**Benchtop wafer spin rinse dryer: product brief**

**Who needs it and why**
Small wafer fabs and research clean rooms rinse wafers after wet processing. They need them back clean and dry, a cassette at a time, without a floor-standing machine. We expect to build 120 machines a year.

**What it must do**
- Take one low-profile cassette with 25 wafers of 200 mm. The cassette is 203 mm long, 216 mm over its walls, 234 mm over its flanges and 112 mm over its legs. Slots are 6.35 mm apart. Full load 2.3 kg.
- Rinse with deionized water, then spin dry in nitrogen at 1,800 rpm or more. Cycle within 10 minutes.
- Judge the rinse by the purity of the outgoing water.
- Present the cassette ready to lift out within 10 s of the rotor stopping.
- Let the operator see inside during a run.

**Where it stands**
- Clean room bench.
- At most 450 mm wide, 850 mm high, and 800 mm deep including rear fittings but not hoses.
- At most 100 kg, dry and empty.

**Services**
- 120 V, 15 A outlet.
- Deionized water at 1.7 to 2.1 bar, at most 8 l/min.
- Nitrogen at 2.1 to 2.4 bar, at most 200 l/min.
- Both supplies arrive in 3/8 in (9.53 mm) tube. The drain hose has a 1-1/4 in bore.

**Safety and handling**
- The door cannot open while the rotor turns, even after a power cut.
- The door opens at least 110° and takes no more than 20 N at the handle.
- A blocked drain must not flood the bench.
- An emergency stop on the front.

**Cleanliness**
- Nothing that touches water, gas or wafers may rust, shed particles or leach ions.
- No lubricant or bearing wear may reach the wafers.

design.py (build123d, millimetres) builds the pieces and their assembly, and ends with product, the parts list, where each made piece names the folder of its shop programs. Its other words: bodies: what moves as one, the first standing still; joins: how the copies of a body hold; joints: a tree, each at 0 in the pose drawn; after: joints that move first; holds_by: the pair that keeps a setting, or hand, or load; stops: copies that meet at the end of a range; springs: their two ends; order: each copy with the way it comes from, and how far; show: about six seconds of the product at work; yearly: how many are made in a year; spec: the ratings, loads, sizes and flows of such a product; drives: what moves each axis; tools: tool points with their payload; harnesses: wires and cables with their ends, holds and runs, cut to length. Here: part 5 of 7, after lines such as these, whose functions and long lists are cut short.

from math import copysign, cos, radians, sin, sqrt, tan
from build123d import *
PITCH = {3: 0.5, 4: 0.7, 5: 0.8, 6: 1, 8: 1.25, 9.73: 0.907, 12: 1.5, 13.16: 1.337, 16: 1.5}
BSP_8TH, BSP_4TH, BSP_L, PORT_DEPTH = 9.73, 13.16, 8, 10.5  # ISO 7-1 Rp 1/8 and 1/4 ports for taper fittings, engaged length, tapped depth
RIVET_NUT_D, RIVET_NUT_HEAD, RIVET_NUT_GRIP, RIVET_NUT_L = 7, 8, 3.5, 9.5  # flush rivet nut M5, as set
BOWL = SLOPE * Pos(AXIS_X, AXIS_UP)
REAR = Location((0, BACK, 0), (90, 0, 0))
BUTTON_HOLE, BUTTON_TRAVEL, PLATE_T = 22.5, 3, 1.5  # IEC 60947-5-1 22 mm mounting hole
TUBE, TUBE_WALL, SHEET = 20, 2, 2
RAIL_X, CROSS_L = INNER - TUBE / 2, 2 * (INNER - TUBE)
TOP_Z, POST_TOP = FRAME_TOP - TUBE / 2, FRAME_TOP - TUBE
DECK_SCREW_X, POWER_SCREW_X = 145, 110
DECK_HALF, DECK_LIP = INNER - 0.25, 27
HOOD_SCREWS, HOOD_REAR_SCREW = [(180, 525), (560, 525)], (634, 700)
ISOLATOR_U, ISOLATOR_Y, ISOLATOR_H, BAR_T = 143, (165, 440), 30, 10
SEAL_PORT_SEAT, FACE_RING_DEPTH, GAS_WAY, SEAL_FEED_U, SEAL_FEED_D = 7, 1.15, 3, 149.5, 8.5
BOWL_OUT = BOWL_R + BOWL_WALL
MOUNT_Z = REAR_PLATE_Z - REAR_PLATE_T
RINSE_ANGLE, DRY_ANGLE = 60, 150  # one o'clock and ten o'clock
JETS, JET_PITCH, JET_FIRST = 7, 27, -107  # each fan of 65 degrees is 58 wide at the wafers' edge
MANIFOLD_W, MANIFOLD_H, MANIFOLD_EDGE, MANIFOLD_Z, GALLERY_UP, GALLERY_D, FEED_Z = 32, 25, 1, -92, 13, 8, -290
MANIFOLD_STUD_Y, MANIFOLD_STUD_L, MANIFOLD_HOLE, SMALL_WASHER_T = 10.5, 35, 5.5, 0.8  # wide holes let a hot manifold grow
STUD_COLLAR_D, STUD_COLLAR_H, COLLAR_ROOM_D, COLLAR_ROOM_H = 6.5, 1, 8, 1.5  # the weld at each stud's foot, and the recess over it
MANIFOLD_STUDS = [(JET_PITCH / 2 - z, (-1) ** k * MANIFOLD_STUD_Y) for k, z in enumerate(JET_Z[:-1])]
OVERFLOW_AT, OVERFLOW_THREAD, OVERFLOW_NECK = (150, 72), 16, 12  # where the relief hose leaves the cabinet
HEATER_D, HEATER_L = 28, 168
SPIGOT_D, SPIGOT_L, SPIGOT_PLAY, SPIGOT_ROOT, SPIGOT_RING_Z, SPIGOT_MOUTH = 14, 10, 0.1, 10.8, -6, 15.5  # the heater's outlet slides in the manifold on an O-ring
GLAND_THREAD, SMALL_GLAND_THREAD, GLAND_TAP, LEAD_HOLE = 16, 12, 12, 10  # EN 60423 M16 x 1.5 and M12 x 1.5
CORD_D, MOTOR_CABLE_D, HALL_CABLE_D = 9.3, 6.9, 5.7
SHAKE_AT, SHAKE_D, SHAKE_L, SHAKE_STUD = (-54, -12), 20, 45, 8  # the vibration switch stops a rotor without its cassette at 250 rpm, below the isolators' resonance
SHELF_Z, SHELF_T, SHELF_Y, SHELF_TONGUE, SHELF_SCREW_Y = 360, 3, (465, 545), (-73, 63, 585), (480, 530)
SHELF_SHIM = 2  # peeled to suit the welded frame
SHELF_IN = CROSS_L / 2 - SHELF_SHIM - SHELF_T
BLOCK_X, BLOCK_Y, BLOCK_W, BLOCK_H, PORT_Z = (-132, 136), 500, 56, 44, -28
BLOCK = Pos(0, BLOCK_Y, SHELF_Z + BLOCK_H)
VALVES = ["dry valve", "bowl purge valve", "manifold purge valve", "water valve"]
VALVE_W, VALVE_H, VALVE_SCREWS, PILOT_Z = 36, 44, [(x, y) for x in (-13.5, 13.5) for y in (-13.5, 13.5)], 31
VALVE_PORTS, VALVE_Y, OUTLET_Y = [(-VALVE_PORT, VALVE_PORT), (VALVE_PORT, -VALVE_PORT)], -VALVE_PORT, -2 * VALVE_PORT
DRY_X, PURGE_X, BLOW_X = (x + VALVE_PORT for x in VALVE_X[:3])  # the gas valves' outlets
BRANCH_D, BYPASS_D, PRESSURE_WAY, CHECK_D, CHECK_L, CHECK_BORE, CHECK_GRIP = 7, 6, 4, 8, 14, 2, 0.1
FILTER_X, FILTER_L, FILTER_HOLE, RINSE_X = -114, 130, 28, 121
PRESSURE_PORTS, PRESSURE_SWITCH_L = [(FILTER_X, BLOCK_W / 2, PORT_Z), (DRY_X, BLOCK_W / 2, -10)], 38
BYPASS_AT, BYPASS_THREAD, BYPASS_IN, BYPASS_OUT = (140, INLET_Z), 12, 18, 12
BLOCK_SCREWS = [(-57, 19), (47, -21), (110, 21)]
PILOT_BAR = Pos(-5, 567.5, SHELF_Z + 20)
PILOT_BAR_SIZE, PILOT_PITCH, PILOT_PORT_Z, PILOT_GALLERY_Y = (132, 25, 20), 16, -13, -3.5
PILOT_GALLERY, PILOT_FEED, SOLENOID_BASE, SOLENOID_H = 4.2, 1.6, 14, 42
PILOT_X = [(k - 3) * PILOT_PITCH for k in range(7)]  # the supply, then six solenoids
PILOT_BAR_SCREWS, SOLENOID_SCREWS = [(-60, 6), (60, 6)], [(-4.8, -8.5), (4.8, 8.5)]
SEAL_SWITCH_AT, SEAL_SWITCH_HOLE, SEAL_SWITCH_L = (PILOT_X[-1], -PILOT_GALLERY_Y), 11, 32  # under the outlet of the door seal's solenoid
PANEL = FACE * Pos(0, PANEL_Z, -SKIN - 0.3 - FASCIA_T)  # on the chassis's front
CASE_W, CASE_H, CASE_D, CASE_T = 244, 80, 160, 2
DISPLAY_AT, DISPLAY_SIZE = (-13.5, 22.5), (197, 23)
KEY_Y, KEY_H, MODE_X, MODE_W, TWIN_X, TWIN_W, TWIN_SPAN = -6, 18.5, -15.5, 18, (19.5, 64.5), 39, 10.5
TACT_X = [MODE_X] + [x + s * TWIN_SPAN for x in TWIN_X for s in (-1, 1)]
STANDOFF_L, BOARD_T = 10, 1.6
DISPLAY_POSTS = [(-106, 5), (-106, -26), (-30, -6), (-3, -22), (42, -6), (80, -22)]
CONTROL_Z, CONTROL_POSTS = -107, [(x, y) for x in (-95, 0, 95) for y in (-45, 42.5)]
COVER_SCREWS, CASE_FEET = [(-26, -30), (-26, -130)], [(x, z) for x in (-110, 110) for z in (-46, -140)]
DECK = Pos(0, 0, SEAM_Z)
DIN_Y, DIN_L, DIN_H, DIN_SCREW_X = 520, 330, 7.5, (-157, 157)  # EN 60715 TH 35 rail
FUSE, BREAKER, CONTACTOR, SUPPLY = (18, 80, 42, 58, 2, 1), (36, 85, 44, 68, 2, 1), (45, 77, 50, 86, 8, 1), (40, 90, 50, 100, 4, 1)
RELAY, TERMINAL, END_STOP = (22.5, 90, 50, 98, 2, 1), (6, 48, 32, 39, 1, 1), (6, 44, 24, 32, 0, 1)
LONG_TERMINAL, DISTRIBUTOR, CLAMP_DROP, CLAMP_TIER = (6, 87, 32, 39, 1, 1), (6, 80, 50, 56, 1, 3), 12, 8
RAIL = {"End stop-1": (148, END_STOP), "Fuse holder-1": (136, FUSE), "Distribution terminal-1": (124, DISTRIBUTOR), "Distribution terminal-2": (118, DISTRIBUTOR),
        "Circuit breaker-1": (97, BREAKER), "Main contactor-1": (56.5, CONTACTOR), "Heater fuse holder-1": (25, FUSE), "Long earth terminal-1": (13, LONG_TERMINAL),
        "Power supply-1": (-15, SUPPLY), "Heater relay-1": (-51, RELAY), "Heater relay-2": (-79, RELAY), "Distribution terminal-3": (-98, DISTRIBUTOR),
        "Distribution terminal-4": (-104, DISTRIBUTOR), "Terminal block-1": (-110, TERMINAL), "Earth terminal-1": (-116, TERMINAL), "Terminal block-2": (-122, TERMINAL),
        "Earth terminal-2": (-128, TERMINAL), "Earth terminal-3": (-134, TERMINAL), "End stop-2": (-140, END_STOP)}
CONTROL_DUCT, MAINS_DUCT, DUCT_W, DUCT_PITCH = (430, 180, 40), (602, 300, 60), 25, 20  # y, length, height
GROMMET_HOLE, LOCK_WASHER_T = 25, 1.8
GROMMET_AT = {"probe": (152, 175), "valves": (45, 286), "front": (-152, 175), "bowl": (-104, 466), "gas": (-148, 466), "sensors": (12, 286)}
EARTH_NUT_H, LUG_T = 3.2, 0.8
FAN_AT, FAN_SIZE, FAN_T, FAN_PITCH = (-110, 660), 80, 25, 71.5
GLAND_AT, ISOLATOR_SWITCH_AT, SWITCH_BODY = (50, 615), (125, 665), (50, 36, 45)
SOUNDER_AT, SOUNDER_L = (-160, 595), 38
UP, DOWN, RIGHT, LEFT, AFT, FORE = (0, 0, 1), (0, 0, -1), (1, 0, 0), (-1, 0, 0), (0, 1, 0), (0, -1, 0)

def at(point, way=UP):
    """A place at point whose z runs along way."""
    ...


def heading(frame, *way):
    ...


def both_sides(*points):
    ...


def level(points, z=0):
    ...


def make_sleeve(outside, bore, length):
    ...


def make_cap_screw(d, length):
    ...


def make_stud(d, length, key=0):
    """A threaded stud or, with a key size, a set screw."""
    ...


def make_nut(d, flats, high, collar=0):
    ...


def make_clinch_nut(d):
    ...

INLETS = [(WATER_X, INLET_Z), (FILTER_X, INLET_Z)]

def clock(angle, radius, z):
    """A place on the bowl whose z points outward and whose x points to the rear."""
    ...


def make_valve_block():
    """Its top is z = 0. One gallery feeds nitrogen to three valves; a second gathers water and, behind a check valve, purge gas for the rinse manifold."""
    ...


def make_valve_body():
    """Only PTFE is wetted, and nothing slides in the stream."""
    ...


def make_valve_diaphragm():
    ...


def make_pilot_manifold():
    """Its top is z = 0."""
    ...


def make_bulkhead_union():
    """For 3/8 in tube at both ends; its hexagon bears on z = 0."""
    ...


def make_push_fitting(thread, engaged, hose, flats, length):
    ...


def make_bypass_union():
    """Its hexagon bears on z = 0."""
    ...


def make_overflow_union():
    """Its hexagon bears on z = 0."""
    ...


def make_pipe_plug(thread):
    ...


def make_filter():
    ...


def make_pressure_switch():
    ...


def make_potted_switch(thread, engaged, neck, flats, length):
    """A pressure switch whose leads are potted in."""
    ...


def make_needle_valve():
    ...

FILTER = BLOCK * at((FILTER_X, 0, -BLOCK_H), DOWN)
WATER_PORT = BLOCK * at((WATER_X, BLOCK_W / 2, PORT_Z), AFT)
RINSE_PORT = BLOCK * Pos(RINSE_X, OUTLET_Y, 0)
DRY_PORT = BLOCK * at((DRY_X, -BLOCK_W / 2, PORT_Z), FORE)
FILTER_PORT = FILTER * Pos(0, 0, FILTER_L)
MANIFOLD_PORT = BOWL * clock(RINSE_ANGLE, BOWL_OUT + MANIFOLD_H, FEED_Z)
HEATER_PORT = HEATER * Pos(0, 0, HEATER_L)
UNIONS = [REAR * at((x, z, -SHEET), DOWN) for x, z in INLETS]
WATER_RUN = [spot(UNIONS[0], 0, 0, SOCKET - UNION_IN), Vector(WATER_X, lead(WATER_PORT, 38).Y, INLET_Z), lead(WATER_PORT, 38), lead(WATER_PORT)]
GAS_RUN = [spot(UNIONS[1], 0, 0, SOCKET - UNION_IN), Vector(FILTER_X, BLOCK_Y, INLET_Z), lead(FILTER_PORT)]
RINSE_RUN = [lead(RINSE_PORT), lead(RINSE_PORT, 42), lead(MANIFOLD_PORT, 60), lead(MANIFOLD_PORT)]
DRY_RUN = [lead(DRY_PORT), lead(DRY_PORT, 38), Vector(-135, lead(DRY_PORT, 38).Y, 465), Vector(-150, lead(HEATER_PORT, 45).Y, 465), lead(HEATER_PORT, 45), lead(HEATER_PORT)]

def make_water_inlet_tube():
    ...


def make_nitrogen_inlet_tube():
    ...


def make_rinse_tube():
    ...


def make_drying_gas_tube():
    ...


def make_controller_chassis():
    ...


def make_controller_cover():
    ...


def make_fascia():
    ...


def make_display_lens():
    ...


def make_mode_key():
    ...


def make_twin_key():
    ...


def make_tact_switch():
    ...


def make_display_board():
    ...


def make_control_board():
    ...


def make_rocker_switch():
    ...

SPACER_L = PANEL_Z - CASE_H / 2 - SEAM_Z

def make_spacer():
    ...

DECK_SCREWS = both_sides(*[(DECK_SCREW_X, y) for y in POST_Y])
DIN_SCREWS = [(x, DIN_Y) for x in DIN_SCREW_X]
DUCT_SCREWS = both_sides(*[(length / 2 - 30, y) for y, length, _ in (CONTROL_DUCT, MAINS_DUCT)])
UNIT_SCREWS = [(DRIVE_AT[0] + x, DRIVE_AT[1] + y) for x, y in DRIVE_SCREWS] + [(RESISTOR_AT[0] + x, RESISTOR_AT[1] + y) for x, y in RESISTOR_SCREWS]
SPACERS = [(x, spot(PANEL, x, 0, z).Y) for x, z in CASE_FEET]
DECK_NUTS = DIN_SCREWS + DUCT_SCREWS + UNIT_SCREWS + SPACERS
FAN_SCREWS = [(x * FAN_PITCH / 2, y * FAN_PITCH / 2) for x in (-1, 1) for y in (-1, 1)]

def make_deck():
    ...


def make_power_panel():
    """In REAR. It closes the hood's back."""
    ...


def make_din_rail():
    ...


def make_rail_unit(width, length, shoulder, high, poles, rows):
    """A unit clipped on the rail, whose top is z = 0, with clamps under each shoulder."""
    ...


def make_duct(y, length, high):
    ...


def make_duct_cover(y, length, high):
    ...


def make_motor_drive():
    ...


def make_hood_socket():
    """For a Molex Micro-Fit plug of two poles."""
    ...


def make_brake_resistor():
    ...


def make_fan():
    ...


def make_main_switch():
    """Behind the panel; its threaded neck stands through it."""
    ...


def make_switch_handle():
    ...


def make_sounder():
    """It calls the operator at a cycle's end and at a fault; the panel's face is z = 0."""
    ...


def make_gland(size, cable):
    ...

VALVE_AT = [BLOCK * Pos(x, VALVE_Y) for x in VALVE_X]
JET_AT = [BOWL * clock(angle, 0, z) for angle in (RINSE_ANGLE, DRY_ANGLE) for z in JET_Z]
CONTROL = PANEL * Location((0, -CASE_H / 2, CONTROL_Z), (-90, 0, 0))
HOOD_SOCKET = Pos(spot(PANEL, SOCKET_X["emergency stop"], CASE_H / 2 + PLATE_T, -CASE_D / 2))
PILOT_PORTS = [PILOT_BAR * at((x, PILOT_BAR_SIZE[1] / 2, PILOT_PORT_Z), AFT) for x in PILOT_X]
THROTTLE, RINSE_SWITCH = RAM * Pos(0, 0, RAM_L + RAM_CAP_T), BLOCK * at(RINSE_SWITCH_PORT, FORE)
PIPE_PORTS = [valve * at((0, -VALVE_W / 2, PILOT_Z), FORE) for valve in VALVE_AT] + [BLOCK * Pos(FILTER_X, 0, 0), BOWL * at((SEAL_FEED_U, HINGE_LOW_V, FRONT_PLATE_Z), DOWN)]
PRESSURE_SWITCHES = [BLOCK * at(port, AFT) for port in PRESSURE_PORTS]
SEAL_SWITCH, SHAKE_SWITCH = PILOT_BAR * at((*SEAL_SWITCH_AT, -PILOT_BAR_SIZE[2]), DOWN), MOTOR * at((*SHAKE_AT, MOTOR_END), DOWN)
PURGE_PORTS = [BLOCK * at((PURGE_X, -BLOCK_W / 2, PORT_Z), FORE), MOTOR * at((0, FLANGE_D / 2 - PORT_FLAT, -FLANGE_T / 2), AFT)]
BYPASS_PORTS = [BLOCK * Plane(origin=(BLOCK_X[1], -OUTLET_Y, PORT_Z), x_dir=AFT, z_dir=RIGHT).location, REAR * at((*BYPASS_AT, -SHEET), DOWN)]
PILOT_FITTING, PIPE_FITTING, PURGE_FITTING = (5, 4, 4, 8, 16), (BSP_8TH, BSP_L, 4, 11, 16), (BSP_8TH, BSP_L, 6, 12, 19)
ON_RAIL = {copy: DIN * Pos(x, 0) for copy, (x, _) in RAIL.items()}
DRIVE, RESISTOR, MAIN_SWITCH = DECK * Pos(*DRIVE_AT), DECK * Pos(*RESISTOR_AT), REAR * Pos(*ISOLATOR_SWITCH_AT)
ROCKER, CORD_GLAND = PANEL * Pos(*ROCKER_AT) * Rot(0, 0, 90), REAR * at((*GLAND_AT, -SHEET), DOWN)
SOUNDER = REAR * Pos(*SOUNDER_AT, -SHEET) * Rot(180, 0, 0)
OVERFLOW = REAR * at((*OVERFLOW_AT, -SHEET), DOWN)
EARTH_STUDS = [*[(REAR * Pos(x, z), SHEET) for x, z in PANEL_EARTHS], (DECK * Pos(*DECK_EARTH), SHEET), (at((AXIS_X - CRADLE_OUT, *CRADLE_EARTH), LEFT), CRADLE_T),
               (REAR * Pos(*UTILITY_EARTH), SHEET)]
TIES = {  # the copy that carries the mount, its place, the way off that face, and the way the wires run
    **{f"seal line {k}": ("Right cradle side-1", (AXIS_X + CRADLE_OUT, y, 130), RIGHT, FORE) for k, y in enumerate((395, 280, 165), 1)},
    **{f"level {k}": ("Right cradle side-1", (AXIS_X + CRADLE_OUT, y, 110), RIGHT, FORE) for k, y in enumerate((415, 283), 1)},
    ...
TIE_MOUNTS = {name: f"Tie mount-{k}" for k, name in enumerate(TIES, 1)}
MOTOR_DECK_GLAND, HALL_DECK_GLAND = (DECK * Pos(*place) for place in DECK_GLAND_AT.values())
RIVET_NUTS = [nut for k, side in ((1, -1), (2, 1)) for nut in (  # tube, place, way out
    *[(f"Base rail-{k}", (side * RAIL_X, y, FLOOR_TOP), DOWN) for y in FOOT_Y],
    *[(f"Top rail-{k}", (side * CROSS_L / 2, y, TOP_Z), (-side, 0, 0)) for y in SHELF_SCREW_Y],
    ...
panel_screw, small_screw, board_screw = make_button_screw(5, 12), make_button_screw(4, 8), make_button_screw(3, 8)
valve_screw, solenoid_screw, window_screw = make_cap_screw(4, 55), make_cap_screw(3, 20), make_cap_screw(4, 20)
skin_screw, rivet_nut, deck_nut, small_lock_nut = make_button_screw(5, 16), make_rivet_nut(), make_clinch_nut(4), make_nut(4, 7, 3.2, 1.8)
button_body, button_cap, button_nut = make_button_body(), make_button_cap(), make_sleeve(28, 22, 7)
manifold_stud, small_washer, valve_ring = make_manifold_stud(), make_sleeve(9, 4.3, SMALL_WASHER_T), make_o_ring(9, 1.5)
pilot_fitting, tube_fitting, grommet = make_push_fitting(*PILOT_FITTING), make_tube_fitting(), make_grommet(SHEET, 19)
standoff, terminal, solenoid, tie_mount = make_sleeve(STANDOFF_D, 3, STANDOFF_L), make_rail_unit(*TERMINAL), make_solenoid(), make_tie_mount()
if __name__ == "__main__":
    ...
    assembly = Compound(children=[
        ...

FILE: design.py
        *[at((side * CROSS_L / 2, y, TOP_Z), (-side, 0, 0)) * make_sleeve(15, 5.3, SHELF_SHIM) for side in (-1, 1) for y in SHELF_SCREW_Y],  # Shelf shim
        *[at((side * SHELF_IN, y, TOP_Z), (-side, 0, 0)) * skin_screw for side in (-1, 1) for y in SHELF_SCREW_Y],  # Shelf screw
        BLOCK * make_valve_block(),  # Valve block-1
        *[BLOCK * at(p, DOWN) * skin_screw for p in level(BLOCK_SCREWS, -BLOCK_H - SHELF_T)],  # Valve block screw
        *[place * make_valve_body() for place in VALVE_AT],  # Valve body
        *[place * make_valve_diaphragm() for place in VALVE_AT],  # Valve diaphragm
        *[place * Pos(p) * valve_ring for place in VALVE_AT for p in level(VALVE_PORTS, FACE_RING_DEPTH / 2)],  # Valve port O-ring
        *[place * Pos(p) * valve_screw for place in VALVE_AT for p in level(VALVE_SCREWS, VALVE_H)],  # Valve screw
        BLOCK * Pos(BLOW_X, OUTLET_Y, -CHECK_L) * make_sleeve(CHECK_D + CHECK_GRIP, CHECK_BORE, CHECK_L),  # Purge check valve-1
        FILTER * make_filter(),  # Gas filter-1
        PRESSURE_SWITCHES[0] * make_pressure_switch(),  # Pressure switch-1
        PRESSURE_SWITCHES[1] * make_potted_switch(BSP_8TH, BSP_L, 14, 22, PRESSURE_SWITCH_L),  # Heater pressure switch-1
        RINSE_SWITCH * make_potted_switch(BSP_8TH, BSP_L, 14, 22, PRESSURE_SWITCH_L),  # Water pressure switch-1

        SEAL_SWITCH * make_potted_switch(5, 4, 9, 14, SEAL_SWITCH_L),  # Seal pressure switch-1
        BYPASS_PORTS[0] * make_needle_valve(),  # Bypass needle valve-1
        *[BLOCK * at(p, way) * make_pipe_plug(BSP_8TH) for p, way in (((BLOCK_X[0], 0, PORT_Z), LEFT), ((BLOCK_X[1], OUTLET_Y, PORT_Z), RIGHT))],  # Gallery plug
        BOWL * clock(RINSE_ANGLE, BOWL_OUT + GALLERY_UP, MOUNT_Z + SPIGOT_L) * Rot(0, 90, 0) * make_pipe_plug(BSP_4TH),  # Manifold plug-1
        BOWL * clock(DRY_ANGLE, BOWL_OUT + MANIFOLD_H, FEED_Z) * make_pipe_plug(BSP_4TH),  # Manifold plug-2
        PILOT_BAR * make_pilot_manifold(),  # Pilot manifold-1
        *[PILOT_BAR * at(p, DOWN) * panel_screw for p in level(PILOT_BAR_SCREWS, -PILOT_BAR_SIZE[2] - SHELF_T)],  # Pilot manifold screw
        PILOT_BAR * at((PILOT_BAR_SIZE[0] / 2, PILOT_GALLERY_Y, PILOT_PORT_Z), RIGHT) * make_stud(5, 6, 2.5),  # Pilot gallery plug-1
        *[PILOT_BAR * Pos(x, 0) * solenoid for x in PILOT_X[1:]],  # Solenoid valve
        *[PILOT_BAR * Pos(x + u, v, SOLENOID_BASE) * solenoid_screw for x in PILOT_X[1:] for u, v in SOLENOID_SCREWS],  # Solenoid screw
        *[place * pilot_fitting for place in PILOT_PORTS],  # Pilot fitting
        *[place * make_push_fitting(*PIPE_FITTING) for place in PIPE_PORTS],  # Pilot pipe fitting
        *[place * make_push_fitting(*PURGE_FITTING) for place in PURGE_PORTS],  # Purge fitting
        *[place * tube_fitting for place in (WATER_PORT, RINSE_PORT, DRY_PORT, FILTER_PORT, MANIFOLD_PORT, HEATER_PORT)],  # Tube fitting
        *[place * make_bulkhead_union() for place in UNIONS],  # Bulkhead union
        *[REAR * Pos(x, z) * make_nut(20, 26, 6) for x, z in INLETS],  # Bulkhead nut
        BYPASS_PORTS[1] * make_bypass_union(),  # Bypass fitting-1
        REAR * Pos(*BYPASS_AT) * make_nut(BYPASS_THREAD, 17, 5),  # Bypass nut-1
        OVERFLOW * make_overflow_union(),  # Overflow fitting-1
        REAR * Pos(*OVERFLOW_AT) * make_nut(OVERFLOW_THREAD, 20, 6),  # Overflow nut-1
        Pos(WATER_RUN[0]) * make_water_inlet_tube(),  # Water inlet tube-1
        Pos(GAS_RUN[0]) * make_nitrogen_inlet_tube(),  # Nitrogen inlet tube-1
        Pos(RINSE_RUN[0]) * make_rinse_tube(),  # Rinse tube-1
        Pos(DRY_RUN[0]) * make_drying_gas_tube(),  # Drying gas tube-1

        PANEL * make_controller_chassis(),  # Controller chassis-1
        PANEL * make_controller_cover(),  # Controller cover-1
        HOOD_SOCKET * make_hood_socket(),  # Hood socket-1
        *[PANEL * at((side * (CASE_W / 2 + PLATE_T), y, z), (side, 0, 0)) * board_screw for side in (-1, 1) for y, z in COVER_SCREWS],  # Cover screw
        *[PANEL * at((side * (CASE_W / 2 - CASE_T), y, z), (-side, 0, 0)) * make_clinch_nut(3) for side in (-1, 1) for y, z in COVER_SCREWS],  # Cover nut
        PANEL * make_fascia(),  # Fascia-1
        PANEL * Pos(*DISPLAY_AT) * make_display_lens(),  # Display lens-1
        PANEL * Pos(MODE_X, KEY_Y) * make_mode_key(),  # Mode key-1
        *[PANEL * Pos(x, KEY_Y) * make_twin_key() for x in TWIN_X],  # Twin key
        *[PANEL * Pos(x, KEY_Y, -STANDOFF_L) * make_tact_switch() for x in TACT_X],  # Key switch
        ROCKER * make_rocker_switch(),  # Power rocker-1
        *[PANEL * at(p, DOWN) * standoff for p in level(DISPLAY_POSTS)],  # Display standoff
        PANEL * Pos(0, 0, -STANDOFF_L - BOARD_T) * make_display_board(),  # Display board-1
        *[PANEL * at(p, DOWN) * board_screw for p in level(DISPLAY_POSTS, -STANDOFF_L - BOARD_T)],  # Display board screw
        *[CONTROL * Pos(x, y) * standoff for x, y in CONTROL_POSTS],  # Control standoff
        CONTROL * Pos(0, 0, STANDOFF_L) * make_control_board(),  # Control board-1
        *[CONTROL * Pos(p) * board_screw for p in level(CONTROL_POSTS, STANDOFF_L + BOARD_T)],  # Control board screw
        *[DECK * Pos(x, y) * make_spacer() for x, y in SPACERS],  # Controller spacer
        *[DECK * Pos(p) * small_screw for p in level(SPACERS, SPACER_L + CASE_T)],  # Controller screw

        DECK * make_deck(),  # Deck-1
        *[DECK * Pos(x, y) * panel_screw for x, y in DECK_SCREWS],  # Deck screw
        *[DECK * at(p, DOWN) * deck_nut for p in level(DECK_NUTS, -SHEET)],  # Deck nut
        *[at((side * (DECK_HALF - SHEET), y, z), (-side, 0, 0)) * make_clinch_nut(5) for side in (-1, 1) for y, z in (*HOOD_SCREWS, HOOD_REAR_SCREW)],  # Hood nut
        *[DECK * Pos(x, y) * grommet for x, y in GROMMET_AT.values()],  # Deck grommet
        REAR * make_power_panel(),  # Power panel-1
        *[REAR * at(p, DOWN) * panel_screw for p in level(both_sides((POWER_SCREW_X, TOP_Z)), -SHEET)],  # Power panel screw
        DECK * Pos(0, DIN_Y) * make_din_rail(),  # DIN rail-1
        *[DECK * Pos(p) * small_screw for p in level(DIN_SCREWS, 1)],  # Rail screw
        ON_RAIL["Circuit breaker-1"] * make_rail_unit(*BREAKER),  # Circuit breaker-1
        ON_RAIL["Fuse holder-1"] * make_rail_unit(*FUSE),  # Fuse holder-1
        ON_RAIL["Heater fuse holder-1"] * make_rail_unit(*FUSE),  # Heater fuse holder-1
        ON_RAIL["Main contactor-1"] * make_rail_unit(*CONTACTOR),  # Main contactor-1
        ON_RAIL["Power supply-1"] * make_rail_unit(*SUPPLY),  # Power supply-1
        *[ON_RAIL[f"Heater relay-{k}"] * make_rail_unit(*RELAY) for k in (1, 2)],  # Heater relay
        *[ON_RAIL[f"Terminal block-{k}"] * terminal for k in (1, 2)],  # Terminal block
        *[ON_RAIL[f"Distribution terminal-{k}"] * make_rail_unit(*DISTRIBUTOR) for k in (1, 2, 3, 4)],  # Distribution terminal
        *[ON_RAIL[f"Earth terminal-{k}"] * terminal for k in (1, 2, 3)],  # Earth terminal
        ON_RAIL["Long earth terminal-1"] * make_rail_unit(*LONG_TERMINAL),  # Long earth terminal-1
        *[ON_RAIL[f"End stop-{k}"] * make_rail_unit(*END_STOP) for k in (1, 2)],  # End stop
        DECK * Pos(0, CONTROL_DUCT[0]) * make_duct(*CONTROL_DUCT),  # Control duct-1
        DECK * Pos(0, CONTROL_DUCT[0]) * make_duct_cover(*CONTROL_DUCT),  # Control duct cover-1
        DECK * Pos(0, MAINS_DUCT[0]) * make_duct(*MAINS_DUCT),  # Mains duct-1
        DECK * Pos(0, MAINS_DUCT[0]) * make_duct_cover(*MAINS_DUCT),  # Mains duct cover-1
        *[DECK * Pos(p) * small_screw for p in level(DUCT_SCREWS, SHEET)],  # Duct screw
        *[DECK * Pos(p) * make_sleeve(7.6, 4.4, LOCK_WASHER_T) for p in level(UNIT_SCREWS, SHEET)],  # Deck unit lock washer
        *[DECK * Pos(p) * make_cap_screw(4, 10) for p in level(UNIT_SCREWS, SHEET + LOCK_WASHER_T)],  # Deck unit screw
        DRIVE * make_motor_drive(),  # Motor drive-1
        RESISTOR * make_brake_resistor(),  # Brake resistor-1
        *[place * at((0, 0, -sheet), DOWN) * make_cap_screw(4, 16) for place, sheet in EARTH_STUDS],  # Earth stud
        *[place * make_nut(4, 7, EARTH_NUT_H) for place, _ in EARTH_STUDS],  # Earth nut
        *[place * Pos(0, 0, EARTH_NUT_H + LUG_T) * small_lock_nut for place, _ in EARTH_STUDS],  # Earth lock nut
        REAR * Pos(*FAN_AT) * make_fan(),  # Fan-1
        *[REAR * Pos(*FAN_AT) * at(p, DOWN) * make_cap_screw(4, 35) for p in level(FAN_SCREWS, -SHEET)],  # Fan screw
        *[REAR * Pos(*FAN_AT) * Pos(p) * small_lock_nut for p in level(FAN_SCREWS, FAN_T)],  # Fan nut
        MAIN_SWITCH * make_main_switch(),  # Main switch-1
        MAIN_SWITCH * at((0, 0, -SHEET), DOWN) * make_switch_handle(),  # Main switch handle-1
        SOUNDER * make_sounder(),  # Sounder-1
        REAR * Pos(*SOUNDER_AT) * button_nut,  # Button ring nut-4
        CORD_GLAND * make_gland(GLAND_THREAD, CORD_D),  # Cord gland-1
        REAR * Pos(*GLAND_AT) * make_nut(16, 22, 5),  # Gland nut-1
        MOTOR_DECK_GLAND * at((0, 0, -SHEET), DOWN) * make_nut(16, 22, 5),  # Gland nut-2
        HALL_DECK_GLAND * at((0, 0, -SHEET), DOWN) * make_nut(12, 17, 5),  # Small gland nut-1
    ])


# ================================================================ product
def many(piece, last, first=1):
    return [f"{piece}-{k}" for k in range(first, last + 1)]


def one(*pieces):
    return [f"{piece}-1" for piece in pieces]


def made(material, finish, *names, **words):
    return {name: {"folder": name.lower().replace(" ", "_"), "material": material, "finish": finish, **words} for name in names}


def stock(name, *names, finish="stainless steel", **words):
    return {piece: {"bought": name, "finish": finish, **words} for piece in names}


def o_rings(size, *names):
    return stock(f"ORING {size}", *names, finish="black rubber", material="rubber FKM")


def thread(d, z0, z1, male=True, pitch=None):
    return {"male": male, "d": d, "pitch": pitch or PITCH[d], "from": [0, 0, z0], "to": [0, 0, z1]}


def unit(name, material, finish, grams, *threads):
    return {"bought": name, "material": material, "finish": finish, "grams": grams, **({"threads": list(threads)} if threads else {})}


def put(copies, way=None, travel=40, **words):
    return {"put": [copies] if isinstance(copies, str) else copies, **({"from": list(way), "travel": travel} if way else {}), **words}


def group(name, *steps):
    return {"group": name, "steps": list(steps)}


def joined(how, first, *others):
    return [[other, first, how] for other in others]


def mounts_on(carrier):
    return [put(TIE_MOUNTS[name], way, 15) for name, (copy, _, way, _) in TIES.items() if copy == carrier]


def out_of(place):
    return heading(place, *UP)


WHITE, STEEL, POLISHED, NATURAL = "#f1f0ea plastic", "stainless steel", "polished stainless steel", "#e6e2d3 plastic"
SS304, SS316 = "stainless steel 304", "stainless steel 316L"
FRAMELESS = "frameless brushless motor 120 x 50 with Hall sensors, 160 V 450 W, 2 N m at 2150 rpm"
START_NAME, STOP_NAME = (f"push button 22 mm, {colour}, momentary, normally open, 24 V 3 A" for colour in ("green", "black"))
EMO_NAME = "emergency stop switch 22 mm, 38 mm mushroom, twist release, normally closed, 250 V 6 A"
LOCK_NAME = "guard-locking interlock switch, spring to lock, solenoid 24 V 3 W to release, holds 1000 N, two positive-opening contacts 2 A, key release"
VALVE_NAME = "PTFE diaphragm valve, 6 mm, for a manifold, normally closed, pilot 1.7 to 4 bar"
BSP_MALE, SMALL_BSP_MALE, PANEL_THREAD = thread(BSP_4TH, 0, -BSP_L), thread(BSP_8TH, 0, -BSP_L), thread(22, 0, -14, pitch=1)

pieces = {
    **made("PP", WHITE, "Plinth floor", "Plinth front", "Plinth side", "Plinth rear", "Front panel", "Left panel", "Right panel", "Rear panel",
           "Hood front", "Hood top", "Hood left side", "Hood right side", "Door", "Upper hinge block", "Lower hinge block"),
    **made(SS304, STEEL, "Base rail", "Top rail", "Front post", "Rear post", "Cross tube", "Isolator bar", "Panel tab", "Utility plate", "Emergency plate",
           "Guard ring", "Left cradle side", "Right cradle side", "Cradle tie", "Motor mount", "Heater stay", "Handle", "Handle lip", "Sensor bracket", "Valve shelf", "Deck",
           "Power panel", "Speed disc", "Bearing keeper"),
    **made(SS304, "blackened steel", "Button plate"),
    **made(SS316, POLISHED, "Bowl shell", "Bowl front plate", "Bowl rear plate", "Drain trough", "Trough end", "Drain pipe", "Trough boss", "Switch tab",
           "Rotor back plate", "Rotor front ring", "Rotor hub", "Cassette support", "Guide rod gusset", "Heater adapter"),
    **made(SS316, POLISHED, "Vent boss", folder="trough_boss"),
    **made("stainless steel 316LN", POLISHED, "Guide rod"),  # it keeps a yield of 280 MPa beside its welds
    **made("stainless steel 17-4PH", STEEL, "Drive shaft", "Cam", "Retaining rod", "Hollow hinge pin"),
    **made("stainless steel 303", STEEL, "Positioner piston"),
    **made(SS304, STEEL, "Positioner spring"),
    **made("aluminium 6061-T6", "aluminium", "Front end bell", "Motor housing", "Rear end bell", "Positioner cylinder", "Positioner cap", "Pilot manifold", "Seal core"),
    **made("aluminium 5052-H32", "aluminium", "Controller chassis", "Controller cover"),
    **made("PVDF", NATURAL, "Labyrinth plate", "Valve block", "Spray manifold"),
    **made("PTFE", "white plastic", "Retainer sleeve"),
    **made("PFA", "#dfe6e6 plastic", "Water inlet tube", "Nitrogen inlet tube", "Rinse tube", "Drying gas tube", flexible=True),
    **made("PC", "clear", "Window"),
    **made("rubber EPDM", "#e8e2cf rubber", "Door seal"),
    **made("acrylic", "#1c1b1a plastic", "Fascia"),
    **made("PP", "#1c1b1a plastic", "Name plate"),
    **made("PP", "white plastic", "Status plate"),
    **made("acrylic", "#a3201a plastic", "Legend plate"),
    **made("acrylic", "#331313 plastic", "Display lens"),
    **made("rubber EPDM", "#2a2626 rubber", "Mode key", "Twin key"),
    **made("FR4", "green plastic", "Display board", "Control board"),

    **stock("ISO7380 M5x16", "Side panel screw", "Rear panel screw", "Valve block screw", "Shelf screw", "Heater stay screw, thread lock"),
    **stock("ISO7380 M5x12", "Hood screw", "Sensor bracket screw, thread lock", "Pilot manifold screw",
            "Utility plate screw", "Deck screw", "Power panel screw"),
    **stock("ISO7380 M5x8", "Retainer screw, locking patch"),
    **stock("ISO7380 M4x8", "Controller screw", "Rail screw", "Duct screw"),
    **stock("ISO4762 M4x10", "Deck unit screw"),
    **stock("ISO7380 M4x12", "Handle screw, locking patch", "Keeper screw, thread lock"),
    **stock("ISO7380 M3x8", "Cover screw", "Display board screw", "Control board screw", "Positioner sensor screw, thread lock"),
    **stock("ISO4762 M3x20", "Solenoid screw"),
    **stock("ISO4762 M4x12", "Positioner guide screw, thread lock"),
    **stock("ISO4762 M4x16", "Positioner cap screw, thread lock", "Heater clamp screw, thread lock", "Earth stud"),
    **stock("ISO4762 M4x20", "Window screw"),
    **stock("ISO4762 M4x25", "Door lock screw, locking patch"),
    **stock("ISO4762 M4x35", "Fan screw"),
    **stock("ISO4762 M4x55", "Valve screw"),
    **stock("ISO4762 M5x20", "Bell screw, thread lock"),
    **stock("ISO4762 M6x16", "Front panel screw", "Cam screw, thread lock"),
    **stock("ISO4762 M6x25", "Hinge screw, locking patch"),
    **stock("ISO4762 M6x50", "Positioner screw, thread lock"),
    **stock("ISO4762 M8x25", "Motor screw, thread lock"),
    **stock("ISO7380 M8x25", "Rotor bolt, locking patch"),
    **stock("TAPPING 2.9x9.5", "Button plate screw", "Legend screw", "Emergency plate screw"),
    **stock("BALL 4", "Gas way plug"),
    **stock("MAGNET 6x3", "Positioner magnet"),
    **stock("ISO4026 M5x6", "Pilot gallery plug"),
    **stock("ISO7040 M8", "Isolator nut", "Bowl nut"),
    **stock("ISO4035 M8x1", "Sensor nut"),
    **stock("ISO4032 M4", "Earth nut"),
    **stock("ISO10511 M4", "Earth lock nut", "Fan nut", "Manifold nut"),
    **stock("CLINCH M3", "Cover nut"),
    **stock("CLINCH M4", "Deck nut", material="stainless steel 17-4PH"),  # the hardened kind, for stainless sheet
    **stock("CLINCH M5", "Hood nut", material="stainless steel 17-4PH"),
    **stock("ISO7089 M4", "Manifold washer"),
    **stock("ISO7089 M8", "Bowl washer"),
    **stock("ISO2338 6x40", "Hinge pin"),
    **stock("ISO2338 6x18", "Roller pin"),
    **stock("NYLON M6", "Thrust washer", finish="white plastic"),
    **stock("STANDOFF M3x10", "Display standoff", "Control standoff"),
    **stock("BEARING 6206", "Front bearing inner ring", "Front bearing outer ring"),
    **stock("BEARING 6205", "Rear bearing inner ring", "Rear bearing outer ring"),
    **stock("BEARING 626", "Roller inner ring", "Roller outer ring"),
    **stock("SWITCH rocker", "Power rocker", finish="#1f3324 plastic"),
    **stock("GLAND M16", "Cord gland", "Motor gland", finish="black plastic"),
    **stock("GLAND M12", "Hall cable gland", finish="black plastic"),
    **o_rings("17x2.5", "Nozzle O-ring"),
    **o_rings("9x1.5", "Valve port O-ring"),
    **o_rings("4x1.5", "Seal port O-ring"),
    **o_rings("4.3x1", "Hinge pin O-ring"),
    **o_rings("8x1", "Rotor bolt O-ring"),
    **o_rings("95x3", "Labyrinth plate O-ring"),
    **o_rings("10.5x2", "Heater adapter O-ring"),
    **o_rings("46x2", "Positioner O-ring"),

    "Foot": unit("rubber foot 30 x 3 with stud M5x20", "rubber NBR", "black rubber", 6, thread(5, 0, -20)),
    "Isolator": unit("rubber isolator 30 x 30, 55 Shore A, two studs M8", "rubber NR", "black rubber", 55, thread(8, 0, 1 - BAR_T), thread(8, ISOLATOR_H, ISOLATOR_H + 15)),
    "Screw cap": unit("push-in cover cap for an 11 mm hole", "LDPE", "white plastic", 1),
    "Rivet nut": unit("rivet nut M5, knurled, flush head", SS304, STEEL, 1.4, thread(5, -RIVET_NUT_GRIP, -RIVET_NUT_L, False)),
    "Panel sleeve": unit("headed compression limiter M6 x 10", SS304, STEEL, 2),
    "Hinge sleeve": unit("headed compression limiter M6 x 18", SS304, STEEL, 4),
    "Tie mount": unit("self-adhesive cable tie mount 19 x 19", "PA6", "white plastic", 1),
    "Start button body": unit(START_NAME, "PA6", "#55504a plastic", 20, PANEL_THREAD),
    "Start button cap": unit(START_NAME, "PC", "#14603a plastic", 3),
    "Stop button body": unit(STOP_NAME, "PA6", "#55504a plastic", 20, PANEL_THREAD),
    "Stop button cap": unit(STOP_NAME, "PC", "#2c2a28 plastic", 3),
    "Emergency stop body": unit(EMO_NAME, "PA6", "black plastic", 30, PANEL_THREAD),
    "Emergency stop button": unit(EMO_NAME, "PC", "#b5231b plastic", 14),
    "Button ring nut": unit("ring nut M22x1", "PA6", "black plastic", 2, thread(22, 0, 7, False, 1)),
    "Bowl stud": unit("weld stud M8x22, stainless", SS316, STEEL, 9, thread(8, 0, -22)),
    "Manifold stud": unit("weld stud M4x35, stainless", SS316, STEEL, 3, thread(4, STUD_COLLAR_H, MANIFOLD_STUD_L)),
    "Nozzle": unit("flat-fan nozzle 65 degrees, orifice 1.35, R1/8", "PVDF", NATURAL, 2.5, SMALL_BSP_MALE),
    "Gas nozzle": unit("flat-fan nozzle 65 degrees, orifice 0.85, R1/8", "PVDF", NATURAL, 2.5, SMALL_BSP_MALE),
    "Relief valve": unit("angle relief valve, opens at 20 mbar, bore 8, R1/4 to 10 mm hose", "PVDF", NATURAL, 12, BSP_MALE),
    "Tray drain nipple": unit("hose nipple R1/4 to 10 mm hose", "PP", "white plastic", 2, BSP_MALE),
    "Level switch": unit("optical level switch, 24 V, PNP 0.25 A, on while dry, 0.5 s delay, IP67, R1/4", "PFA", NATURAL, 18, BSP_MALE),
    "Window washer": unit("small washer ISO 7092 M4", SS304, STEEL, 0.15),
    "Shelf shim": unit("peelable shim washer 15 x 5.3, 3 thick before peeling", SS304, STEEL, 2.4),
    "Shaft seal": unit("rotary shaft seal 30x40x7, PTFE lip for dry running, stainless case", "PTFE", "dark grey plastic", 9),
    "Positioner throttle": unit("one-way flow control valve, meter-in, M5 to 4 mm tube", "stainless steel 316", STEEL, 12, thread(5, 0, -4)),
    "Positioner sensor": unit("magnetic cylinder sensor with two switching points, 24 V, PNP, IP67", "PA6", "black plastic", 6),
    "Door bumper": unit("push-in bumper 10 x 5 for a 6.5 mm hole", "rubber EPDM", "black rubber", 0.7),
    "Resistivity probe": unit("resistivity sensor cell 0.01/cm with NTC 10k, R1/4", "titanium grade 2", "grey plastic", 60, BSP_MALE),
    "Blanket heater": unit("silicone heater blanket 192 x 200, self-adhesive, 120 V 100 W", "silicone", "#b5482a rubber", 90),
    "Bowl thermostat": unit("disc thermostat 60 C, 250 V 10 A, potted leads, IP67", "bakelite", "black plastic", 6),
    "Bowl thermal cut-out": unit("thermal cut-out 90 C, manual reset, 250 V 10 A, potted leads, IP67", "bakelite", "black plastic", 6),
    "Nitrogen heater": unit("in-line gas heater 120 V 500 W with thermostat 80 C and thermal fuse", SS316, STEEL, 380, BSP_MALE, thread(BSP_4TH, HEATER_L, HEATER_L - BSP_L - 2, False)),
    "Door lock": unit(LOCK_NAME, "PBT-GF30", "black plastic", 160),
    "Door lock bolt": unit(LOCK_NAME, SS304, STEEL, 5),
    "Motor stator": unit(FRAMELESS, "electrical steel M270-35A", "copper", 2900),
    "Motor rotor": unit(FRAMELESS, "electrical steel M270-35A", "blackened steel", 1050),
    "Hub key": unit("parallel key DIN 6885 A 8x7x22", "stainless steel 316", STEEL, 9),
    "Motor key": unit("parallel key DIN 6885 A 10x8x32", "stainless steel 316", STEEL, 19),
    "Cam key": unit("parallel key DIN 6885 A 6x6x18", "stainless steel 316", STEEL, 5),
    "Wave spring": unit("bearing preload wave washer 51.5 x 43, 3.5 free, 200 N", "spring steel", "blackened steel", 3),
    "Speed sensor": unit("inductive sensor M8x1, 24 V, PNP, 3 mm on all metals", SS304, STEEL, 15, thread(8, 0, 35, pitch=1)),
    "Vibration switch": unit("vibration switch 2 to 1000 Hz, opens at 15 mm/s, 24 V, PNP, stud M8", SS304, STEEL, 80, thread(8, 0, -SHAKE_STUD)),
    "Gas filter": unit("in-line gas filter 0.003 um, 200 l/min, R1/4", SS316, STEEL, 280, BSP_MALE, thread(BSP_4TH, FILTER_L, FILTER_L - BSP_L - 2, False)),
    "Pressure switch": unit("adjustable pressure switch 0.5 to 3 bar, polysulfone body, 250 V 5 A, R1/8", "PSU", "black plastic", 25, SMALL_BSP_MALE),
    "Heater pressure switch": unit("pressure switch 1 bar, polysulfone body, 250 V 5 A, potted leads, IP67, R1/8", "PSU", "black plastic", 30, SMALL_BSP_MALE),
    "Water pressure switch": unit("pressure switch 1 bar, PVDF body, PTFE diaphragm, 24 V 0.1 A, potted leads, R1/8", "PVDF", NATURAL, 30, SMALL_BSP_MALE),
    "Seal pressure switch": unit("pressure switch 1.5 bar, 24 V 0.1 A, potted leads, M5", "PSU", "black plastic", 12, thread(5, 0, -4)),
    "Valve body": unit(VALVE_NAME, "PTFE", "white plastic", 100,
                       thread(BSP_8TH, 0, 0, False) | {"from": [0, -VALVE_W / 2, PILOT_Z], "to": [0, PORT_DEPTH - VALVE_W / 2, PILOT_Z]}),
    "Valve diaphragm": unit(VALVE_NAME, "PTFE", "white plastic", 4),
    "Purge check valve": unit("cartridge check valve 8 x 14, orifice 2, opens at 0.05 bar", "PVDF", NATURAL, 1),
    "Bypass needle valve": unit("needle valve R1/8 to 4 mm tube", "PFA", NATURAL, 14, SMALL_BSP_MALE),
    "Gallery plug": unit("pipe plug R1/8", "PVDF", NATURAL, 1, SMALL_BSP_MALE),
    "Manifold plug": unit("pipe plug R1/4", "PVDF", NATURAL, 2, BSP_MALE),
    "Solenoid valve": unit("3/2 solenoid pilot valve 15 mm with gasket, normally closed, 24 V 2.5 W", "PBT-GF30", "black plastic", 36),
    "Pilot fitting": unit("push-in fitting M5 to 4 mm tube", "stainless steel 316", STEEL, 4, thread(5, 0, -PILOT_FITTING[1])),
    "Pilot pipe fitting": unit("push-in fitting R1/8 to 4 mm tube", "PVDF", NATURAL, 3, SMALL_BSP_MALE),
    "Purge fitting": unit("push-in fitting R1/8 to 6 mm tube", "PVDF", NATURAL, 4, SMALL_BSP_MALE),
    "Bypass fitting": unit("bulkhead push-in union M12x1 for 4 mm tube", "PVDF", NATURAL, 5, thread(BYPASS_THREAD, 0, 4 - BYPASS_IN, pitch=1)),
    "Bypass nut": unit("bulkhead lock nut M12x1", "PVDF", NATURAL, 1, thread(BYPASS_THREAD, 0, 5, False, 1)),
    "Overflow fitting": unit("bulkhead hose connector M16x1.5 for 10 mm hose", "PVDF", NATURAL, 7, thread(OVERFLOW_THREAD, 0, -OVERFLOW_NECK, pitch=1.5)),
    "Overflow nut": unit("bulkhead lock nut M16x1.5", "PVDF", NATURAL, 2, thread(OVERFLOW_THREAD, 0, 6, False, 1.5)),
    "Tube fitting": unit("compression fitting R1/4 to 3/8 in tube", "PFA", "white plastic", 12, BSP_MALE),
    "Bulkhead union": unit("bulkhead compression union for 3/8 in tube", "PFA", "white plastic", 26, thread(20, 0, -10, pitch=1.5)),
    "Bulkhead nut": unit("bulkhead lock nut M20x1.5", "PVDF", "white plastic", 3, thread(20, 0, 6, False, 1.5)),
    "Key switch": unit("tact switch 6 x 6 x 10, 2.6 N, 12 V 50 mA", "PA6", "black plastic", 0.3),
    "Hood socket": unit("Micro-Fit socket, 2 poles, 5 A, with leads, in a self-adhesive holder", "PA6 V0", "black plastic", 2),
    "Cradle grommet": unit("grommet 25 x 16 for 3 mm sheet", "rubber EPDM", "black rubber", 3),
    "Deck grommet": unit("grommet 25 x 19 for 2 mm sheet", "rubber EPDM", "black rubber", 3),
    "Controller spacer": unit("hexagon spacer M4 x 12, male-female", "stainless steel 303", STEEL, 4, thread(4, 0, -6), thread(4, SPACER_L, SPACER_L - 8, False)),
    "DIN rail": unit("top-hat rail TH 35 x 7.5, 330 long", "galvanised steel DX51D", "zinc steel", 115),
    "Circuit breaker": unit("circuit breaker with 10 mA earth-leakage trip (RCBO), 2 poles, 120 V 15 A, with rail clip", "PA6 V0", "light grey plastic", 230),
    "Fuse holder": unit("fuse holder with neutral link and fuse 250 V 2 A, with rail clip", "PA6 V0", "light grey plastic", 70),
    "Heater fuse holder": unit("fuse holder with neutral link and fuse 250 V 8 A, with rail clip", "PA6 V0", "light grey plastic", 70),
    "Main contactor": unit("contactor 18 A, two NO poles with twin clamps, one NC pole, coil 24 V 5 W, with rail clip", "PA6 V0", "dark grey plastic", 480),
    "Power supply": unit("power supply 120 V to 24 V 60 W, with rail clip", "PC V0", "#3d5a80 plastic", 330),
    "Heater relay": unit("solid-state relay 240 V 10 A with heat sink, input 24 V, with rail clip", "PA6 V0", "black plastic", 210),
    "Terminal block": unit("terminal block 4 mm2, 600 V 30 A, with rail clip", "PA6 V0", "grey plastic", 10),
    "Distribution terminal": unit("terminal block 2.5 mm2, three bridged tiers, 600 V 20 A, with rail clip", "PA6 V0", "grey plastic", 20),
    "Earth terminal": unit("earthing terminal block 4 mm2, with rail clip", "PA6 V0", "#9db52e plastic", 18),
    "Long earth terminal": unit("earthing terminal block 4 mm2, 87 long, with rail clip", "PA6 V0", "#9db52e plastic", 26),
    "End stop": unit("end stop, with rail clip", "PA6 V0", "grey plastic", 6),
    "Control duct": unit("slotted wire duct 25 x 40", "PVC", "grey plastic", 40),
    "Mains duct": unit("slotted wire duct 25 x 60", "PVC", "grey plastic", 75),
    "Control duct cover": unit("clip-on cover for wire duct 25, 180 long", "PVC", "grey plastic", 12),
    "Mains duct cover": unit("clip-on cover for wire duct 25, 300 long", "PVC", "grey plastic", 20),
    "Deck unit lock washer": unit("wedge lock washer pair M4", "stainless steel 316", STEEL, 0.4),
    "Motor drive": unit("brushless motor drive 120 V 500 W with brake chopper, 24 V logic supply and standstill relay", "aluminium 6063-T6", "dark grey paint", 800),
    "Brake resistor": unit("wirewound resistor 47 ohm 100 W in an aluminium case", "aluminium 6063-T6", "brass", 115),
    "Fan": unit("fan 80 x 25, 24 V 2 W", "PBT-GF30", "black plastic", 110),
    "Sounder": unit("panel buzzer 22 mm, 24 V 20 mA, 80 dB", "PA6 V0", "black plastic", 18, PANEL_THREAD),
    "Main switch": unit("rotary isolator switch, 2 poles, 250 V 20 A", "PA6 V0", "dark grey plastic", 90, thread(22, 0, -SHEET - 6, pitch=1)),
    "Main switch handle": unit("lockable rotary handle M22x1", "PA6 V0", "#b5231b plastic", 20, thread(22, 0, 7, False, 1)),
    "Gland nut": unit("gland lock nut M16x1.5", "PA6", "black plastic", 2, thread(16, 0, 5, False, 1.5)),
    "Small gland nut": unit("gland lock nut M12x1.5", "PA6", "black plastic", 1, thread(12, 0, 5, False, 1.5)),
}

OUT, IN, UPHILL = out_of(BOWL), -out_of(BOWL), heading(BOWL, *AFT)
RINSE_OUT, DRY_OUT = out_of(JET_AT[0]), out_of(JET_AT[JETS])
VALVE_NUMBERS, STUDS = range(1, len(VALVES) + 1), len(MANIFOLD_STUDS)

joins = [
    # hot-gas welds
    *joined("weld", "Plinth floor-1", "Plinth front-1", "Plinth rear-1", *many("Plinth side", 2)),
    *[[side, end, "weld"] for side in many("Plinth side", 2) for end in one("Plinth front", "Plinth rear")],
    *joined("weld", "Hood front-1", *one("Hood top", "Hood left side", "Hood right side", "Name plate", "Status plate")),
    *joined("weld", "Hood top-1", *one("Hood left side", "Hood right side")),
    # TIG welds; the bowl's studs are stud-welded
    *[j for k in (1, 2) for j in joined("weld", f"Base rail-{k}", f"Front post-{k}", f"Rear post-{k}", f"Panel tab-{k}", "Cross tube-1", *many("Isolator bar", 2))],
    *[j for k in (1, 2) for j in joined("weld", f"Top rail-{k}", f"Front post-{k}", f"Rear post-{k}", *many("Cross tube", 3, 2))],
    *[[side, piece, "weld"] for side in one("Left cradle side", "Right cradle side") for piece in one("Motor mount", "Cradle tie")],
    *joined("weld", "Bowl shell-1", *one("Bowl front plate", "Bowl rear plate", "Drain trough", "Trough end", "Vent boss"), *many("Manifold stud", 2 * STUDS)),
    *joined("weld", "Drain trough-1", "Trough end-1", "Bowl rear plate-1", *many("Trough boss", 2)),
    *joined("weld", "Bowl rear plate-1", "Drain pipe-1", *many("Bowl stud", 4)),
    ["Switch tab-1", "Bowl front plate-1", "weld"],
    ["Guard ring-1", "Emergency plate-1", "weld"],
    ["Handle lip-1", "Handle-1", "weld"],
    *joined("weld", "Rotor back plate-1", "Rotor hub-1", *many("Cassette support", 4), *many("Guide rod", 2)),
    *joined("weld", "Rotor front ring-1", *many("Cassette support", 4), *many("Guide rod", 2), *many("Guide rod gusset", 2)),
    *[[f"Guide rod gusset-{k}", f"Guide rod-{k}", "weld"] for k in (1, 2)],
    # adhesive tape, heat-conducting silicone, retaining compound
    *joined("glue", "Controller chassis-1", *one("Fascia", "Display lens", "Mode key"), *many("Twin key", 2)),
    *joined("glue", "Bowl shell-1", *many("Blanket heater", 3)),
    *joined("glue", "Blanket heater-3", *one("Bowl thermostat", "Bowl thermal cut-out")),
    *[[TIE_MOUNTS[name], carrier, "glue"] for name, (carrier, *_) in TIES.items()],
    ["Motor stator-1", "Motor housing-1", "glue"],
    ["Motor rotor-1", "Drive shaft-1", "glue"],
    ["Hood socket-1", "Controller cover-1", "glue"],
    ["Positioner magnet-1", "Positioner piston-1", "glue"],
    # pressed, set and clipped
    *joined("press", "Front panel-1", *many("Screw cap", 2), *many("Panel sleeve", 2)),
    *joined("press", "Upper hinge block-1", "Hinge pin-1", *many("Hinge sleeve", 2)),
    *joined("press", "Lower hinge block-1", "Hollow hinge pin-1", *many("Hinge sleeve", 4, 3)),
    ["Gas way plug-1", "Door-1", "press"],
    ["Door bumper-1", "Bowl front plate-1", "press"],
    ["Purge check valve-1", "Valve block-1", "press"],
    *joined("press", "Drive shaft-1", *one("Front bearing inner ring", "Rear bearing inner ring")),
    *[j for k in (1, 2) for j in joined("press", f"Retaining rod-{k}", f"Retainer sleeve-{k}", "Rotor back plate-1", "Rotor front ring-1")],
    ["Shaft seal-1", "Front end bell-1", "press"],
    ["Nitrogen heater-1", "Heater stay-1", "clamp"],
    *joined("press", "Roller pin-1", *one("Positioner piston", "Roller inner ring")),
    *joined("press", "Controller chassis-1", *many("Display standoff", len(DISPLAY_POSTS)), *many("Control standoff", len(CONTROL_POSTS)), *many("Cover nut", 4)),
    *joined("press", "Deck-1", *many("Deck nut", len(DECK_NUTS)), *many("Hood nut", 2), *many("Hood nut", 5, 4)),
    *joined("press", "Power panel-1", "Hood nut-3", "Hood nut-6"),

    *[[f"Rivet nut-{k}", tube, "crimp"] for k, (tube, *_) in enumerate(RIVET_NUTS, 1)],
    ["Power rocker-1", "Controller chassis-1", "snap"],
    *joined("solder", "Display board-1", *many("Key switch", len(TACT_X))),
    *joined("clamp", "DIN rail-1", *RAIL),
    *[[f"{duct} cover-1", f"{duct}-1", "clamp"] for duct in ("Control duct", "Mains duct")],  # their lips snap over beads
    # a nut draws each ferrule shut on its tube, and can be undone
    *joined("crimp", "Water inlet tube-1", "Bulkhead union-1", "Tube fitting-1"),
    *joined("crimp", "Nitrogen inlet tube-1", "Bulkhead union-2", "Tube fitting-4"),
    *joined("crimp", "Rinse tube-1", "Tube fitting-2", "Tube fitting-5"),
    *joined("crimp", "Drying gas tube-1", "Tube fitting-3", "Tube fitting-6"),
]

plinth_steps = [put("Plinth floor-1"), put("Plinth side-1", LEFT), put("Plinth side-2", RIGHT), put("Plinth front-1", FORE), put("Plinth rear-1", AFT), put("Tray drain nipple-1", AFT)]

frame_steps = [
    put("Base rail-1"), put(["Cross tube-1", *many("Isolator bar", 2)], RIGHT), put("Base rail-2", RIGHT),
    put(many("Front post", 2) + many("Rear post", 2) + many("Panel tab", 2), UP), put(many("Top rail", 2), UP), put(many("Cross tube", 3, 2), UP),
    *[put(f"Rivet nut-{k}", way) for k, (*_, way) in enumerate(RIVET_NUTS, 1)],
    *[step for tube in (*many("Front post", 2), *many("Rear post", 2), "Base rail-2") for step in mounts_on(tube)],
]

bowl_steps = [
    put("Bowl shell-1"), put("Bowl front plate-1", OUT), put("Switch tab-1", LEFT),
    group("trough", put("Drain trough-1"), put(many("Trough boss", 2), RIGHT), put("Trough end-1", OUT)), put("@trough", -UPHILL),
    put("Bowl rear plate-1", IN), put(many("Bowl stud", 4), IN), put("Drain pipe-1", IN), put("Vent boss-1", UPHILL),
    put(many("Manifold stud", STUDS), RINSE_OUT), put(many("Manifold stud", 2 * STUDS, STUDS + 1), DRY_OUT), *mounts_on("Bowl rear plate-1"),
    *[step for k, (nozzle, way) in enumerate((("Nozzle", RINSE_OUT), ("Gas nozzle", DRY_OUT))) for step in (
        put(many("Nozzle O-ring", (k + 1) * JETS, k * JETS + 1), way), put(f"Spray manifold-{k + 1}", way),
        *[put(many(piece, (k + 1) * STUDS, k * STUDS + 1), way) for piece in ("Manifold washer", "Manifold nut")], put(many(nozzle, JETS), -way))],
    put("Manifold plug-1", IN), put("Manifold plug-2", DRY_OUT), put("Tube fitting-5", RINSE_OUT),
    put("Blanket heater-1", RIGHT), put("Blanket heater-2", LEFT), put("Blanket heater-3", UPHILL), put(one("Bowl thermostat", "Bowl thermal cut-out"), UPHILL),
    put(one("Resistivity probe", "Level switch"), RIGHT, 150), put("Door bumper-1", OUT),
    put(one("Door lock", "Door lock bolt"), LEFT), put(many("Door lock screw, locking patch", 2), LEFT),
]

positioner_steps = [
    put("Positioner cylinder-1"), put("Positioner spring-1", RIGHT, 70),
    group("positioner piston", put("Positioner piston-1"), put(one("Roller inner ring", "Roller outer ring"), LEFT), put("Roller pin-1", IN),
          put(one("Positioner O-ring", "Positioner magnet"), RIGHT)),
    put("@positioner piston", RIGHT, 100),
    put("Positioner guide screw, thread lock-1", IN),
    group("positioner cap", put("Positioner cap-1"), put("Positioner O-ring-2", LEFT)), put("@positioner cap", RIGHT), put(many("Positioner cap screw, thread lock", 4), RIGHT),
    put("Positioner sensor-1", IN), put(many("Positioner sensor screw, thread lock", 2), IN), *mounts_on("Positioner cylinder-1"),
]

motor_steps = [
    # the stator goes in with its cables ahead of it; the rear bell and the glands are then threaded over them
    put("Motor housing-1"), put("Motor stator-1", OUT, 120), put("Rear end bell-1", IN), put(many("Bell screw, thread lock", 8, 5), IN),
    put("Motor gland-1", IN), put("Hall cable gland-1", IN), put("Wave spring-1", OUT, 150),
    # both bearings are pressed on by their inner rings; the front bell then slides over the outer ring
    group("shaft", put("Drive shaft-1"), put(one("Front bearing inner ring", "Front bearing outer ring"), OUT, 80), put("Front end bell-1", OUT, 80),
          put("Bearing keeper-1", IN, 160), put(many("Keeper screw, thread lock", 4), IN), put("Motor key-1", UPHILL), put("Motor rotor-1", IN, 140),
          put(one("Rear bearing inner ring", "Rear bearing outer ring"), IN, 70)),
    put("@shaft", OUT, 180), put(many("Bell screw, thread lock", 4), OUT), put("Shaft seal-1", OUT, 70), put("Purge fitting-2", UPHILL),
    put(one("Hub key", "Cam key"), UPHILL, 100),
    put("Vibration switch-1", IN), put("Cam-1", IN), put("Speed disc-1", IN), put("Cam screw, thread lock-1", IN),
    group("speed sensor", put("Speed sensor-1"), put("Sensor nut-2", UPHILL), put("Sensor bracket-1", -UPHILL), put("Sensor nut-1", -UPHILL)),
    put("@speed sensor", UPHILL, 60), put(many("Sensor bracket screw, thread lock", 2), IN, 60),
    group("positioner", *positioner_steps), put("@positioner", RIGHT, 60), put(many("Positioner screw, thread lock", 2), IN, 60),
]

chamber_steps = [
    put("Motor mount-1"), put("Left cradle side-1", LEFT), put("Right cradle side-1", RIGHT), put("Cradle tie-1", FORE, 80),
    *mounts_on("Right cradle side-1"), put(many("Cradle grommet", 2), RIGHT), put("Earth stud-4", RIGHT), put("Earth nut-4", LEFT),
    group("bowl", *bowl_steps), put("@bowl", path=[list(OUT * 30), [0, 0, 28], [0, -520, 0]]), put(many("Bowl washer", 4), IN, 120), put(many("Bowl nut", 4), IN, 120),
    group("labyrinth", put("Labyrinth plate-1"), put("Labyrinth plate O-ring-1", OUT)), put("@labyrinth", IN, 150),
    group("motor", *motor_steps), put("@motor", IN, 150), put(many("Motor screw, thread lock", 4), IN, 180),
    group("heater", put("Nitrogen heater-1"), put("Heater adapter-1", OUT), put("Heater adapter O-ring-1", OUT), put("Tube fitting-6", IN)), put("@heater", IN, 200),
    put("Heater stay-1", IN, 80), put(many("Heater stay screw, thread lock", 2), IN, 60), put("Heater clamp screw, thread lock-1", DRY_OUT),
]

rotor_steps = [
    put("Rotor back plate-1"), put("Rotor hub-1", IN), put(many("Cassette support", 4) + many("Guide rod", 2), OUT), put("Rotor front ring-1", OUT),
    put(many("Guide rod gusset", 2), -UPHILL),
    put(many("Retainer sleeve", 2), UPHILL, 70), put(many("Retaining rod", 2), IN, 240), put(many("Retainer screw, locking patch", 2), OUT),
]
